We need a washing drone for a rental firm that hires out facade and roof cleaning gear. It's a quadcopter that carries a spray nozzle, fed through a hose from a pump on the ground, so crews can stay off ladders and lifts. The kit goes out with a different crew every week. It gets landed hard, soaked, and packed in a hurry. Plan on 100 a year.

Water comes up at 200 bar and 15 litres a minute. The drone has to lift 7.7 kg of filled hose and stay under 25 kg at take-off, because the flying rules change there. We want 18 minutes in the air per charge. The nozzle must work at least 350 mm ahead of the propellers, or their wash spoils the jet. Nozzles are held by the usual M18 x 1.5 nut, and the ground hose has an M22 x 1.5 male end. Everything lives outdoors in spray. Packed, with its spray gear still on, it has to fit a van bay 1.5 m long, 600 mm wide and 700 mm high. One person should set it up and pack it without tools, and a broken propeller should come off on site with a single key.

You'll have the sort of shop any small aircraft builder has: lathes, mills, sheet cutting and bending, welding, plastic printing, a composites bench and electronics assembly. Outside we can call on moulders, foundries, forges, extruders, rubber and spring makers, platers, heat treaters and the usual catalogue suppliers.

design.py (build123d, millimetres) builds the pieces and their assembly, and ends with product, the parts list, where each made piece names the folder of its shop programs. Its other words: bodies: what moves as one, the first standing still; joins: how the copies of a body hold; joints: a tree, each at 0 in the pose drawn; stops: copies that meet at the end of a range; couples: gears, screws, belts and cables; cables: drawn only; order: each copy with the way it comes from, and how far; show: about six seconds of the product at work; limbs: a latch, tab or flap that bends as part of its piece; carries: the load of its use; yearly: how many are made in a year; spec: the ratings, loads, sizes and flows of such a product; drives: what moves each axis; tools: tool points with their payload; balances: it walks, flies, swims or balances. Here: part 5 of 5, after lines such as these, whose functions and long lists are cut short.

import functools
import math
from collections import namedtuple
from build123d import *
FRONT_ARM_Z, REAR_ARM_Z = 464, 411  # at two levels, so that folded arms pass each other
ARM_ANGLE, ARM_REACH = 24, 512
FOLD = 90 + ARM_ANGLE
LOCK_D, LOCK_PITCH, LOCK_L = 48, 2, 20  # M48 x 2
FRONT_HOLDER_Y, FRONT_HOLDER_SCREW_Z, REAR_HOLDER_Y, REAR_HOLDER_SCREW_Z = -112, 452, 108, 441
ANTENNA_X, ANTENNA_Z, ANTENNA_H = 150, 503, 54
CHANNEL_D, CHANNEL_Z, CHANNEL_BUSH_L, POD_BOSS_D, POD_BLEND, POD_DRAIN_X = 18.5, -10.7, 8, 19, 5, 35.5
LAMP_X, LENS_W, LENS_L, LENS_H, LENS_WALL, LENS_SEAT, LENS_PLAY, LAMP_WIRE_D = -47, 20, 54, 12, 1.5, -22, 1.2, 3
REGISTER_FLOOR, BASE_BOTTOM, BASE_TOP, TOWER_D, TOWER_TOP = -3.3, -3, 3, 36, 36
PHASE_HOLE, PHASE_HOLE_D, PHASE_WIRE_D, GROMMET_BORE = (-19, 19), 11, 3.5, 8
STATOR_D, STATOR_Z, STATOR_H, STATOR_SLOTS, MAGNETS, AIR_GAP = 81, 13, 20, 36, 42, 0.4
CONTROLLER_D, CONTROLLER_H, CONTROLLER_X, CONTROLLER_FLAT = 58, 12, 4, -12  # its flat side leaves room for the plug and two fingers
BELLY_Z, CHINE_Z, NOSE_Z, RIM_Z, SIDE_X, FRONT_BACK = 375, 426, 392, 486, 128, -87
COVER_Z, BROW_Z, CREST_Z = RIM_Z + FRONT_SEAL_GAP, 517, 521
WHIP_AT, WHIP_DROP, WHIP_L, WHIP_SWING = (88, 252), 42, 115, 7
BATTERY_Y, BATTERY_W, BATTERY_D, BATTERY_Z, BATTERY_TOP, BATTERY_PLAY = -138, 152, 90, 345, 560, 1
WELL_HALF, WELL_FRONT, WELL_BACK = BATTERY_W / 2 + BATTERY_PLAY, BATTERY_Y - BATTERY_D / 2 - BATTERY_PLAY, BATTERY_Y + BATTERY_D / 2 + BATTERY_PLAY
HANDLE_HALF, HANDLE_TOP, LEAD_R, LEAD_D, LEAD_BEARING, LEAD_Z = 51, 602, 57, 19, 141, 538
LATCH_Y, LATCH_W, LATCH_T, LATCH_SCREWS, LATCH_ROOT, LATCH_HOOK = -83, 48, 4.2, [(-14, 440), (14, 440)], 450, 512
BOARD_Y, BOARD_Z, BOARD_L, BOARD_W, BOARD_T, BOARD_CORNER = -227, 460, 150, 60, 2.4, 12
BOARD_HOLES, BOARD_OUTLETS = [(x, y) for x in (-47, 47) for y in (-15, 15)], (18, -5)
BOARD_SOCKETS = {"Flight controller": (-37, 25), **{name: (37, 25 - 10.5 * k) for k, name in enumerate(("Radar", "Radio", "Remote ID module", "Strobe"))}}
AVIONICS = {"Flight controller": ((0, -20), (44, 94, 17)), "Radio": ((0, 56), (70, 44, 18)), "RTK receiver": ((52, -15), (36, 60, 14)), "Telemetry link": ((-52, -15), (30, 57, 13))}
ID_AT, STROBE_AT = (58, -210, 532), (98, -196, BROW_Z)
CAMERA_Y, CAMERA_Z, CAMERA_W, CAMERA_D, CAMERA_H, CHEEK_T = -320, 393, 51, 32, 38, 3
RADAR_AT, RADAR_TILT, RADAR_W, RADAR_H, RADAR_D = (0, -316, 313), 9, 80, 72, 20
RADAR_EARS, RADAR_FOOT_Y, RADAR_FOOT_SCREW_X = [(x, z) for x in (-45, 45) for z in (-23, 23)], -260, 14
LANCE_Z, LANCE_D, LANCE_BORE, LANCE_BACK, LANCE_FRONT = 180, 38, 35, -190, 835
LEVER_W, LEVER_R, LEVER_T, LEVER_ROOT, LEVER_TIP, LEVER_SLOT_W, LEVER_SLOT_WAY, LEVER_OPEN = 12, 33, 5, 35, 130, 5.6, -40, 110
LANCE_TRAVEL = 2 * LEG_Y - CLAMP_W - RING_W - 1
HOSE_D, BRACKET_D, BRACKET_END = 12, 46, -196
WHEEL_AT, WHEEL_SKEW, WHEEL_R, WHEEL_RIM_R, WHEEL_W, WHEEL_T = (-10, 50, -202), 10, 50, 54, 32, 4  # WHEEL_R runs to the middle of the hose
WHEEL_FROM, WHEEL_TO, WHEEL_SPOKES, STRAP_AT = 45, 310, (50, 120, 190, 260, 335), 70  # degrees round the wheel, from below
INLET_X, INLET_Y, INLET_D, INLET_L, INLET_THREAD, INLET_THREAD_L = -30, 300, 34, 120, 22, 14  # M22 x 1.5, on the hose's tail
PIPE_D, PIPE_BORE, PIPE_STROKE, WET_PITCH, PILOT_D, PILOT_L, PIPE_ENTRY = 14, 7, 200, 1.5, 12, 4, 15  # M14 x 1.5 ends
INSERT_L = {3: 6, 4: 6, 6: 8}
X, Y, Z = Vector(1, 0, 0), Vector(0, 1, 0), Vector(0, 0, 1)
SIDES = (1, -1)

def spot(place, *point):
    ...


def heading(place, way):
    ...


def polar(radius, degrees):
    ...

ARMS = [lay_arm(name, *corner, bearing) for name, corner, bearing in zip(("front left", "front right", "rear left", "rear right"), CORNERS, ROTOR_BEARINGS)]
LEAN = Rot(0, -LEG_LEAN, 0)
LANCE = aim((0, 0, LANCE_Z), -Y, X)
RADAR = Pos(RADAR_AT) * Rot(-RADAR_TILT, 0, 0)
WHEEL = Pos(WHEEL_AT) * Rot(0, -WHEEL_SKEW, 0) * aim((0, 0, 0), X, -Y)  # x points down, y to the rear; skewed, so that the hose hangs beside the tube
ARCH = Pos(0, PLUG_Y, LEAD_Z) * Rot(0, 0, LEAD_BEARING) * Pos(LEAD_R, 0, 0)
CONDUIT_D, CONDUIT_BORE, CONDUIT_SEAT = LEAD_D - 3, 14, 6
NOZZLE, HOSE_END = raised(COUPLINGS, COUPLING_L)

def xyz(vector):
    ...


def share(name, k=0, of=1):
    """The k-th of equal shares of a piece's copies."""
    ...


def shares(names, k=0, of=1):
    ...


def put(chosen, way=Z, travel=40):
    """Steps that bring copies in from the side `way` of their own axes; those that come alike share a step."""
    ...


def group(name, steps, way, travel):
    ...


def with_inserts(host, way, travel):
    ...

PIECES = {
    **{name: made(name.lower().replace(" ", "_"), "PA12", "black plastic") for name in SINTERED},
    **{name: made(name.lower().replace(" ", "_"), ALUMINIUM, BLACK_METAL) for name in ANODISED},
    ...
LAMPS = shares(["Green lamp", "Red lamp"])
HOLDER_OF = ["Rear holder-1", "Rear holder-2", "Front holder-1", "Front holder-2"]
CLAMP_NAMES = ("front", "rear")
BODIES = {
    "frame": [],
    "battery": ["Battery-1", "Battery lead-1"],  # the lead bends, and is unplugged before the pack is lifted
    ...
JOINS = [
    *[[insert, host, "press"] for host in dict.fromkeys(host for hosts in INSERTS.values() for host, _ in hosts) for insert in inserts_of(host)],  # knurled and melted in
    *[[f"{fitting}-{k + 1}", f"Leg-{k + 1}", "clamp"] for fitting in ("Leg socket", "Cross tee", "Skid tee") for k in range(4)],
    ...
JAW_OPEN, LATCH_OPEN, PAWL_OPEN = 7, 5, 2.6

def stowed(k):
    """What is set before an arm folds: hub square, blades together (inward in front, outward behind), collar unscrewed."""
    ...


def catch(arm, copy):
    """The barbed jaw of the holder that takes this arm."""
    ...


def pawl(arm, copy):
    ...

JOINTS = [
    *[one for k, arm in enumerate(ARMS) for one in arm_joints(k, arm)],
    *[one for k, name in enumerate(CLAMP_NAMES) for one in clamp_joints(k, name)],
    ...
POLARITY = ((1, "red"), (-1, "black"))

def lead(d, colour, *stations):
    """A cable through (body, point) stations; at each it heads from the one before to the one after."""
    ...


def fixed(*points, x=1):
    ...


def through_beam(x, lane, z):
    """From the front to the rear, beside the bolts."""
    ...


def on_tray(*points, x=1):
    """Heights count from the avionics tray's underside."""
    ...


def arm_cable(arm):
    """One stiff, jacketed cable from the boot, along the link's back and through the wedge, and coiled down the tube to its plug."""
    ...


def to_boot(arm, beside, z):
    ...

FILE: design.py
def arm_cables(arm):
    x, body, front = arm.x, f"{arm.name} arm", arm.y < 0
    cables = [arm_cable(arm)]
    for pole, colour in POLARITY:
        outlet = (BOARD_L / 2, BOARD_Y + BOARD_OUTLETS[arm.y > 0] + pole * 3.6, BOARD_Z + 7)
        if front:
            start = fixed(outlet, (85, outlet[1] + 3, BOARD_Z + 6 + pole * 2), (92, -189, BOARD_Z + 4 + pole * 2.4), x=x)
        else:
            start = [*fixed(outlet, *[(u - pole * 2.5, v, w) for u, v, w in ((86, -218, 476), (88, -197, 476), (88, -180, 450))], (98, -172, 425 + pole * 3), x=x),
                     *through_beam(x, -1, 416 + pole * 3), *fixed((97, 170, REAR_ARM_Z + 2 + pole * 2.7), (96, 180, REAR_ARM_Z + pole * 2.4), x=x)]
        cables.append(lead(4.5, colour, *start, *to_boot(arm, -2, pole * 2.4)))
    start = on_tray((22, 175, 12), (30, 204, 14), (60, 208, 14), (88, 198, 4), x=x)
    if front:
        start += [*fixed((98, 180, 434), (108, 166, 424), x=x), *through_beam(x, 1, 422)[::-1], *fixed((108, -167, 428), (96, -170, 446), (95, -178, 460), x=x)]
    else:
        start += fixed((90, 182, 434), (94, 178, 417), x=x)
    cables.append(lead(3, "grey", *start, *to_boot(arm, 2.5, 0)))
    for k, turn in enumerate((45, 165, 285)):  # the three phases, slack enough to be plugged in with the motor lifted
        u, v = [at + by for at, by in zip(PHASE_HOLE, polar(2.1, turn))]
        z = CHANNEL_Z - k * PHASE_WIRE_D
        slack = [(u + 1.5, v + 2, z * 0.55), (-12, 28, z * 0.93), (-3, 33, z), (8, 32.5, z), (19, 24.8, z)]
        cables.append(lead(PHASE_WIRE_D, "black", *[(body, spot(arm.pod, *at)) for at in [(u, v, STATOR_Z), (u, v, BASE_TOP), (u, v, 0), *slack][::-1]]))
    cables.append(lead(1.5, "white", *[(body, spot(arm.pod, *p)) for p in ((CONTROLLER_FLAT, -14, -18.5), (-24, -12, -18.5), (-35, -2, -18.5), (-43, 0, -18), (LAMP_X + 1, 0, -19.3), (LAMP_X, 0, LENS_SEAT))]))
    return cables


def to_tail(x, lane, z):
    """From the board's edge to the avionics tray's edge."""
    return [*fixed((86, -196, 474), (102, -178, 436 + (z - 405) / 2), x=x), *through_beam(x, lane, z), *fixed((106, 182, z + 8), x=x), *on_tray((92, 184, 4), x=x)]


# Rails
#   44.4 V (50.4 V full), 80 A in loaded hover and 210 A at full thrust: battery, 8 AWG pair, plug and socket (150 A lasting, 300 A peak), power board (210 A).
#   Four keyed 60 A outlets and 12 AWG pairs feed the speed controllers, each set to 52 A at most (5 N m). From its boot on, each pair shares one PUR jacket with CAN from the flight controller.
#   Each controller drives its motor's three phases on 14 AWG and feeds its lamp. The drives have no brake and no encoder.
#   5 V, 0.8 A of 1 A: flight controller, and through it the RTK receiver.
#   12 V, 0.7 A of 1 A: radio, and through it the telemetry link.
#   12 V, 0.8 A of 1 A, for all that sits out in the spray, with a fuse for each: camera (by way of the radio's lead), radar, identification module, strobe.
#   Each low rail has its own converter on the power board, fused at its input and good for 100 V, more than the surge clamp lets through. The board passes the radar's CAN on to the flight controller.
#   Each drive's outlet has an 80 A fuse, which only a short can blow. Their common feed has none, which would drop the aircraft: the pack's protection board and each controller's current limit guard it.
#   The transmitter disarms the drives; pulling the battery's plug cuts all power.
FEEDS = {name: (x, BOARD_Y + y, BOARD_Z + BOARD_T + 4) for name, (x, y) in BOARD_SOCKETS.items()}
CABLES = [
    *[lead(6.5, colour, *[("battery", spot(ARCH, x, pole * 3.3, z)) for x, z in [(LEAD_R, -CONDUIT_SEAT), *[polar(LEAD_R, turn) for turn in range(5, 181, 25)]]]) for pole, colour in POLARITY],
    *[cable for arm in ARMS for cable in arm_cables(arm)],
    lead(3.5, "red", *fixed(FEEDS["Flight controller"], (-42, -202, 477), (-60, -200, 480)), *to_tail(-1, -1, 404), *on_tray((70, 142, 20), (40, 130, 14), (22, 130, 11), x=-1)),  # 5 V, pack voltage and the radar's CAN
    lead(3.5, "yellow", *fixed(FEEDS["Radio"], (44, -208, 477), (60, -200, 480)), *to_tail(1, -1, 404), *on_tray((72, 218, 12), (35, 234, 11))),  # both 12 V rails
    lead(3, "black", ("camera", (0, CAMERA_Y + CAMERA_D / 2, CAMERA_Z + 6)), *fixed(*[(0, y, CAMERA_Z + 14) for y in (-293, -288, -283, -276)], (14, -262, 440), (40, -264, 468), (62, -240, 480), (70, -216, 481), x=-1),
         *to_tail(-1, 1, 410), *on_tray((74, 226, 16), (35, 246, 11), x=-1)),  # camera: 12 V and video
    lead(3, "black", ("frame", spot(RADAR, 0, RADAR_D / 2, 0)), *fixed((0, -284, 318), *[(0, RADAR_FOOT_Y, z) for z in (360, 384, 398, 410)], (16, -262, 436), (28, -264, 466), (32, -243, 482), (33, -209, 481), FEEDS["Radar"])),  # radar: 12 V and CAN
    *[lead(2.5, "black", *fixed((ANTENNA_X, FRONT_HOLDER_Y, ANTENNA_Z - INSERT_L[6]), (ANTENNA_X - 1, FRONT_HOLDER_Y, 483), (140, FRONT_HOLDER_Y, 473), *[(u, FRONT_HOLDER_Y, FRONT_HOLDER_SCREW_Z + 14) for u in (130, 126, 120)],
                                    (104, -122, 476), (99, -140, 490), (99, -158, 490), (102, -174, 466), (108, -176, 424), x=x),
           *through_beam(x, 1, 394), *fixed((108, 186, 404), x=x), *on_tray((90, 196, 10), (70, 200, 30), x=x), *on_tray((52 + 5 * x, 194, 24), (52 + 5 * x, 193, 13))) for x in SIDES],  # satellite antennas
    *[lead(2, "black", *fixed((*WHIP_AT, BELLY_Z + INSERT_L[6]), (*WHIP_AT, 400), x=x), *on_tray((86, 246, 0), (66, end[1] + 8, 14), end, x=x)) for x, end in ((1, (35, 244, 10)), (-1, (56, 198, 9)))],  # whips
    *[lead(2.5, colour, *on_tray((22, 170 + 2 * pole, 10), (end, 170 + 2 * pole, 10), x=x)) for x, end in ((1, 34), (-1, 37)) for pole, colour in POLARITY],  # receiver and link to the flight controller
    lead(3, "grey", *on_tray((0, 212, 10), (0, 219, 10))),  # radio to the flight controller
    lead(2.5, "yellow", *on_tray((28, 219, 10), (32, 209, 10), (44, 198.5, 10), x=-1)),  # 12 V from the radio to the link
    lead(2, "red", *fixed(ID_AT, (*ID_AT[:2], COVER_Z), (42, -215, 478), FEEDS["Remote ID module"])),
    lead(2, "red", *fixed(STROBE_AT, (*STROBE_AT[:2], COVER_Z), (84, -214, 481), (60, -238, 480), (42, -238, 477), FEEDS["Strobe"])),
    lead(HOSE_D, "black", ("extension", spot(HOSE_END, 0, 0, 36)), ("extension", spot(HOSE_END, 0, 0, 80)),  # DN6 thermoplastic hose, 250 bar, which bends to 35
         *[("lance", spot(LANCE, *point)) for point in ((0, 0, 0), (-3, -3, LANCE_BACK + 40), (-3, 1, LANCE_BACK - 14))],
         *[("lance", spot(LANCE * WHEEL, *polar(WHEEL_R, turn), 0)) for turn in range(WHEEL_FROM - 5, 270, 25)],
         *[("lance", (INLET_X, *at)) for at in ((152, LANCE_Z), (160, 110), (200, 42), (265, INLET_D / 2), (INLET_Y, INLET_D / 2))]),
]


def trestle(k):
    """Two legs with their cross tube, sockets, tees and the lance's saddle."""
    nuts, screws = share("Gear nut", k, 2), share("Gear screw", k, 2)
    return group(f"{CLAMP_NAMES[k]} trestle", [
        {"put": share("Clamp saddle", k, 2)}, *put(share("Clamp bolt", k, 2), X, 25), *put(share("Clamp nut", k, 2), travel=15), *put(share("Clamp screw", k, 2)[1:], travel=30),
        {"put": share("Cross tube", k, 2), "from": [1, 0, 0], "travel": 200}, *put(share("Cross tee", k, 2), X), *put(share("Leg", k, 2), Z, 150),
        *put(share("Leg socket", k, 2), heading(LEAN, Z), 70), *put(share("Skid tee", k, 2), -Z, 60),
        *put(nuts + share("Saddle nut", k, 2) + share("Tee nut", k, 4), travel=15), *put(screws + share("Saddle screw", k, 2) + share("Tee screw", k, 4), travel=35)], -Z, 40)


def build_arm(k, arm):
    """The cable's plug goes through stub, wedge, tube and the pod's channel, and is latched by hand in the open pod; the motor closes the pod last.
    No bearing is pressed through its balls: a sleeve from below backs the upper inner ring while the shaft goes in, and the lower bearing is then pushed on by its inner ring."""
    mine = lambda *names: shares(names, k, 4)
    up, outward = heading(arm.pod, Z), heading(arm.root, Vector(*polar(1, arm.side * ARM_ANGLE)))
    lower, upper = zip(mine("Bearing outer ring"), mine("Bearing inner ring"))
    bell = group(f"{arm.name} bell", [{"put": mine("Motor bell")}, *put(mine("Magnet ring"), -Z), *put(mine("Motor shaft"), Z, 55)], up, 50)
    motor = group(f"{arm.name} motor", [
        {"put": mine("Motor base")}, *put(mine("Grommet"), travel=10), *put(upper, -Z), *put(mine("Stator")), *bell, *put(mine("Bearing spacer"), -Z), *put(lower, -Z),
        *put(mine("Shaft circlip"), -Z), *put(mine("Bearing spring"), -Z), *put(mine("Bore circlip"), -Z)], up, 20)
    pod = group(f"{arm.name} pod", [
        {"put": mine("Pod")}, *put(mine("Speed controller")), *put([LAMPS[k]]), *put(mine("Lamp lens")), *put(mine("Arm plug"), -X, 95), *put(mine("Cable bush"), -Z, 12)], -up, 25)
    boom = group(f"{arm.name} boom", [
        {"put": mine("Arm insert")}, *put(mine("Hinge link"), Y), *put(mine("Link dowel")), *put(mine("Hinge bush"), travel=12), *put(mine("Arm tube"), Z, 70)], outward, 120)
    return [*put(mine("Hinge stub"), Z, 90), *put(mine("Collar pawl"), -Z, 10), *put(mine("Stub screw, thread lock")), *put(mine("Cable boot"), -Z, 14), *boom, *put(mine("Hinge pin, thread lock"), Z, 60),
            *put(mine("Lock collar"), Z, 460), *pod, *put(mine("Keel screw, thread lock")), *put(mine("Pod cap")), *put(mine("Pod screw, thread lock")), *motor, *put(mine("Motor screw, thread lock"))]


LANCE_STEPS = [
    {"put": ["Extension tube-1"]}, *put(["Inner O-ring-2"], Z, 5), *put(["Water coupling-2"], Z, 25), *put(["Outer O-ring-2"], Z, 5), *put("Hose end"), *put("Lance bush", Z, 410),
    *put("Lance tube", -Z, 130), *put("Lance head", Z, 420), *put("Lock screw"), *put(["Inner O-ring-1"], Z, 5), *put(["Water coupling-1"], Z, 25), *put(["Outer O-ring-1"], Z, 5),
    *put("Nozzle"), *put("Nozzle nut"), *put("Nozzle guard", Z, 50), *put("Limiter ring", -Z, 310), *put("Hose bracket", -Z, 70), *put("Lance nut", travel=15), *put("Lance screw", travel=25),
    {"put": ["Hose strap-1"], "in_place": "tied"},
]

ORDER = [
    {"put": share("Side beam")}, *put(share("Nut bar", 0, 2), -Y, 70), *put(share("Nut bar", 1, 2), Y, 70), *with_inserts("Front block-1", -Y, 80), *with_inserts("Rear block-1", Y, 90),
    *put("Battery tray", -Z), *put("Tray screw, thread lock", travel=50), *put("Battery latch", Y), *put("Latch screw, thread lock"),
    *put("Short insert", travel=15), *put("Lead seal", travel=10), *put("Camera hood", -Y, 20), *put("Hood screw, thread lock", travel=60),
    *group("camera", [{"put": ["Camera-1", "Camera window-1"]}, *put("Camera washer", travel=5)], -Z, 40), *put("Camera screw, thread lock"),
    *with_inserts("Radar bracket-1", -Z, 20), *put("Radar", -Y), *put("Radar screw, thread lock"),
    *with_inserts("Front holder-1", X, 20), *with_inserts("Front holder-2", -X, 20), *put("Rear holder", X), *put("Bracket screw, thread lock"), *put("Satellite antenna"),
    *trestle(0), *trestle(1), *put("Frame sleeve", -Z, 15), *put("Frame screw, thread lock", travel=30),
    *put("Skid", Z, 480), *put(share("Tee nut", 1, 2), travel=15), *put(share("Tee screw", 1, 2), travel=35), *put("Skid cap", Z, 70),
    *[step for k, arm in enumerate(ARMS) for step in build_arm(k, arm)],
    *group("power board", [{"put": ["Power board-1"]}, *put("Drive fuse", travel=15), *put("Battery socket")], Z, 50), *put("Avionics tray", Z, 100), *put(shares(["Board screw, thread lock", "Socket screw, thread lock"]), travel=80), *put(shares(AVIONICS), Z, 90),
    {"put": share("Root plate"), "from": [0, 0, 1], "travel": 80}, *put("Root screw, thread lock"), *put(["Front gasket-1", "Socket gasket-1"]),
    *group("front cover", [{"put": ["Front cover-1"]}, *put(["Remote ID module-1", "Strobe-1"])], Z, 40), *put("Rear seal", Z, 70), *put("Rear cover", Z, 70), *put("Cover screw, nylon patch", travel=80),
    *put("Propeller hub"), *put("Hub screw, thread lock"), *put("Lower blade washer"), *put(shares(["Blade CW", "Blade CCW"])), *put("Upper blade washer"), *put("Wave washer"), *put("Hub plate"),
    *put(shares(["Plate screw, thread lock", "Blade screw, thread lock"])),
    {"group": "lance", "steps": LANCE_STEPS}, {"put": ["@lance"], "path": [[0, 0, 45], [0, 1450, 0]]},
    *put("Whip antenna", travel=15), *put("Inlet coupling", travel=20),
    *[step for k, name in enumerate(CLAMP_NAMES) for step in group(f"{name} cap", [{"put": share("Clamp cap", k, 2)}, *put(share("Clamp liner", k, 2), -Z, 20)], Z, 40)], *put(share("Clamp screw")[::2], travel=30),
    *[step for k, name in enumerate(CLAMP_NAMES) for step in group(f"{name} lever", [{"put": share("Cam lever", k, 2)}, *put(share("Barrel nut", k, 2), travel=15)], Z, 30)],
    *group("battery", [{"put": ["Battery-1"]}, *put("Battery lead", travel=10)], Z, 220),
]

ROTORS = [f"{arm.name} rotor" for arm in ARMS]
STOWED = {name: value for k in range(4) for name, value in stowed(k).items()}

product = {
    "name": "ABZ hose-fed washing quadcopter drone, outdoor",
    "yearly": 100,
    "pieces": PIECES,
    "bodies": BODIES,
    "joins": JOINS,
    "joints": JOINTS,
    "limbs": [*[catch(arm, copy) for arm, copy in zip(ARMS, HOLDER_OF)], *[pawl(arm, copy) for arm, copy in zip(ARMS, share("Collar pawl"))],
              {"name": "latch", "of": "Battery latch-1", "box": [[-LATCH_W, WELL_BACK - 10, LATCH_ROOT + 2], [LATCH_W, LATCH_Y + 15, BATTERY_TOP]], "at": [0, LATCH_Y + LATCH_T / 2, LATCH_ROOT + 2], "axis": [-1, 0, 0], "range": [0, LATCH_OPEN]}],
    # The thread leads a collar for its first eight turns; beyond them it slides freely
    "couples": [{"follows": f"{arm.name} collar.slide", "drive": f"{arm.name} collar.turn", "ratio": LOCK_PITCH / 360, "between": [f"Lock collar-{k + 1}", f"Hinge stub-{k + 1}"]} for k, arm in enumerate(ARMS)],
    "stops": [
        *[{"joint": f"{arm.name} fold", "at": at, "between": pair} for k, arm in enumerate(ARMS) for at, pair in ((0, [f"Arm insert-{k + 1}", f"Hinge stub-{k + 1}"]), (FOLD, [f"Arm tube-{k + 1}", HOLDER_OF[k]]))],
        {"joint": "lance", "at": 0, "between": ["Hose bracket-1", "Clamp saddle-2"]}, {"joint": "lance", "at": LANCE_TRAVEL, "between": ["Limiter ring-1", "Clamp saddle-2"]},
        {"joint": "extension", "at": 0, "between": ["Water coupling-2", "Lance bush-1"]}, {"joint": "extension", "at": PIPE_STROKE, "between": ["Water coupling-1", "Lance head-1"]},
        {"joint": "battery", "at": 0, "between": ["Battery-1", "Battery tray-1"]},
    ],
    "drives": [{"joint": rotor, "by": [f"Stator-{k + 1}", f"Magnet ring-{k + 1}"], "rated": 3, "peak": 5, "speed": 4100 * 6, "brake": False} for k, rotor in enumerate(ROTORS)],
    # The filled hose is the payload; it hangs from the bracket's wheel
    "tools": [{"on": "Hose bracket-1", "at": xyz(spot(LANCE * WHEEL, HOSE_D / 2 - WHEEL_R, 0, 0)), "payload_kg": 7.7}],  # 8.95 kg with the lance
    "balances": True,  # in flight, on its rotors; on the ground it stands on its skids
    "cables": CABLES,
    "order": ORDER,
    "show": [
        {"light": True, "seconds": 0.3},
        {"move": {**{rotor: 1080 for rotor in ROTORS}, "extension": PIPE_STROKE, "camera": 45}, "seconds": 1.5, "steady": True},
        {"move": {**{rotor: 2160 + STOWED[rotor] for rotor in ROTORS}, "extension": 0, "camera": 0, **{f"{arm.name} pawl": PAWL_OPEN for arm in ARMS}}, "seconds": 1.7, "steady": True},
        {"move": {**{name: value for name, value in STOWED.items() if name not in ROTORS}, **{f"{name} lever": LEVER_OPEN for name in CLAMP_NAMES}, **{f"{arm.name} catch": JAW_OPEN for arm in ARMS}}, "seconds": 0.8},
        {"move": {**{f"{arm.name} fold": FOLD for arm in ARMS[:2]}, **{f"{arm.name} pawl": 0 for arm in ARMS}, "lance": LANCE_TRAVEL}, "seconds": 1.1},
        {"move": {f"{arm.name} fold": FOLD for arm in ARMS[2:]}, "seconds": 1.1},
    ],
    "carries": [{"on": ["Hose bracket-1"], "newtons": 88}],
    "spec": {
        "grams": 17200,
        "size": [None, None, 610],
        "volts": 44.4, "watts": 2200, "run_hours": 0.3, "rpm": 4100, "use": "outdoor, wet",
        "loads": [{"on": "Nozzle-1", "newtons": 50, "way": [0, 1, 0]}, {"in": "Extension tube-1", "bar": 200}, {"on": "Propeller hub-1", "newtons": 147, "way": [0, 0, 1]}],
        "mates": [["Water coupling-1", "M18x1.5"], ["Inlet coupling-1", "M22x1.5"]],
        "flows": [{"of": "water", "bar": 200, "in": xyz(spot(HOSE_END, 0, 0, 34)), "out": xyz(spot(NOZZLE, 0, 0, 10.5)), "bore": 1.3}],
    },
}
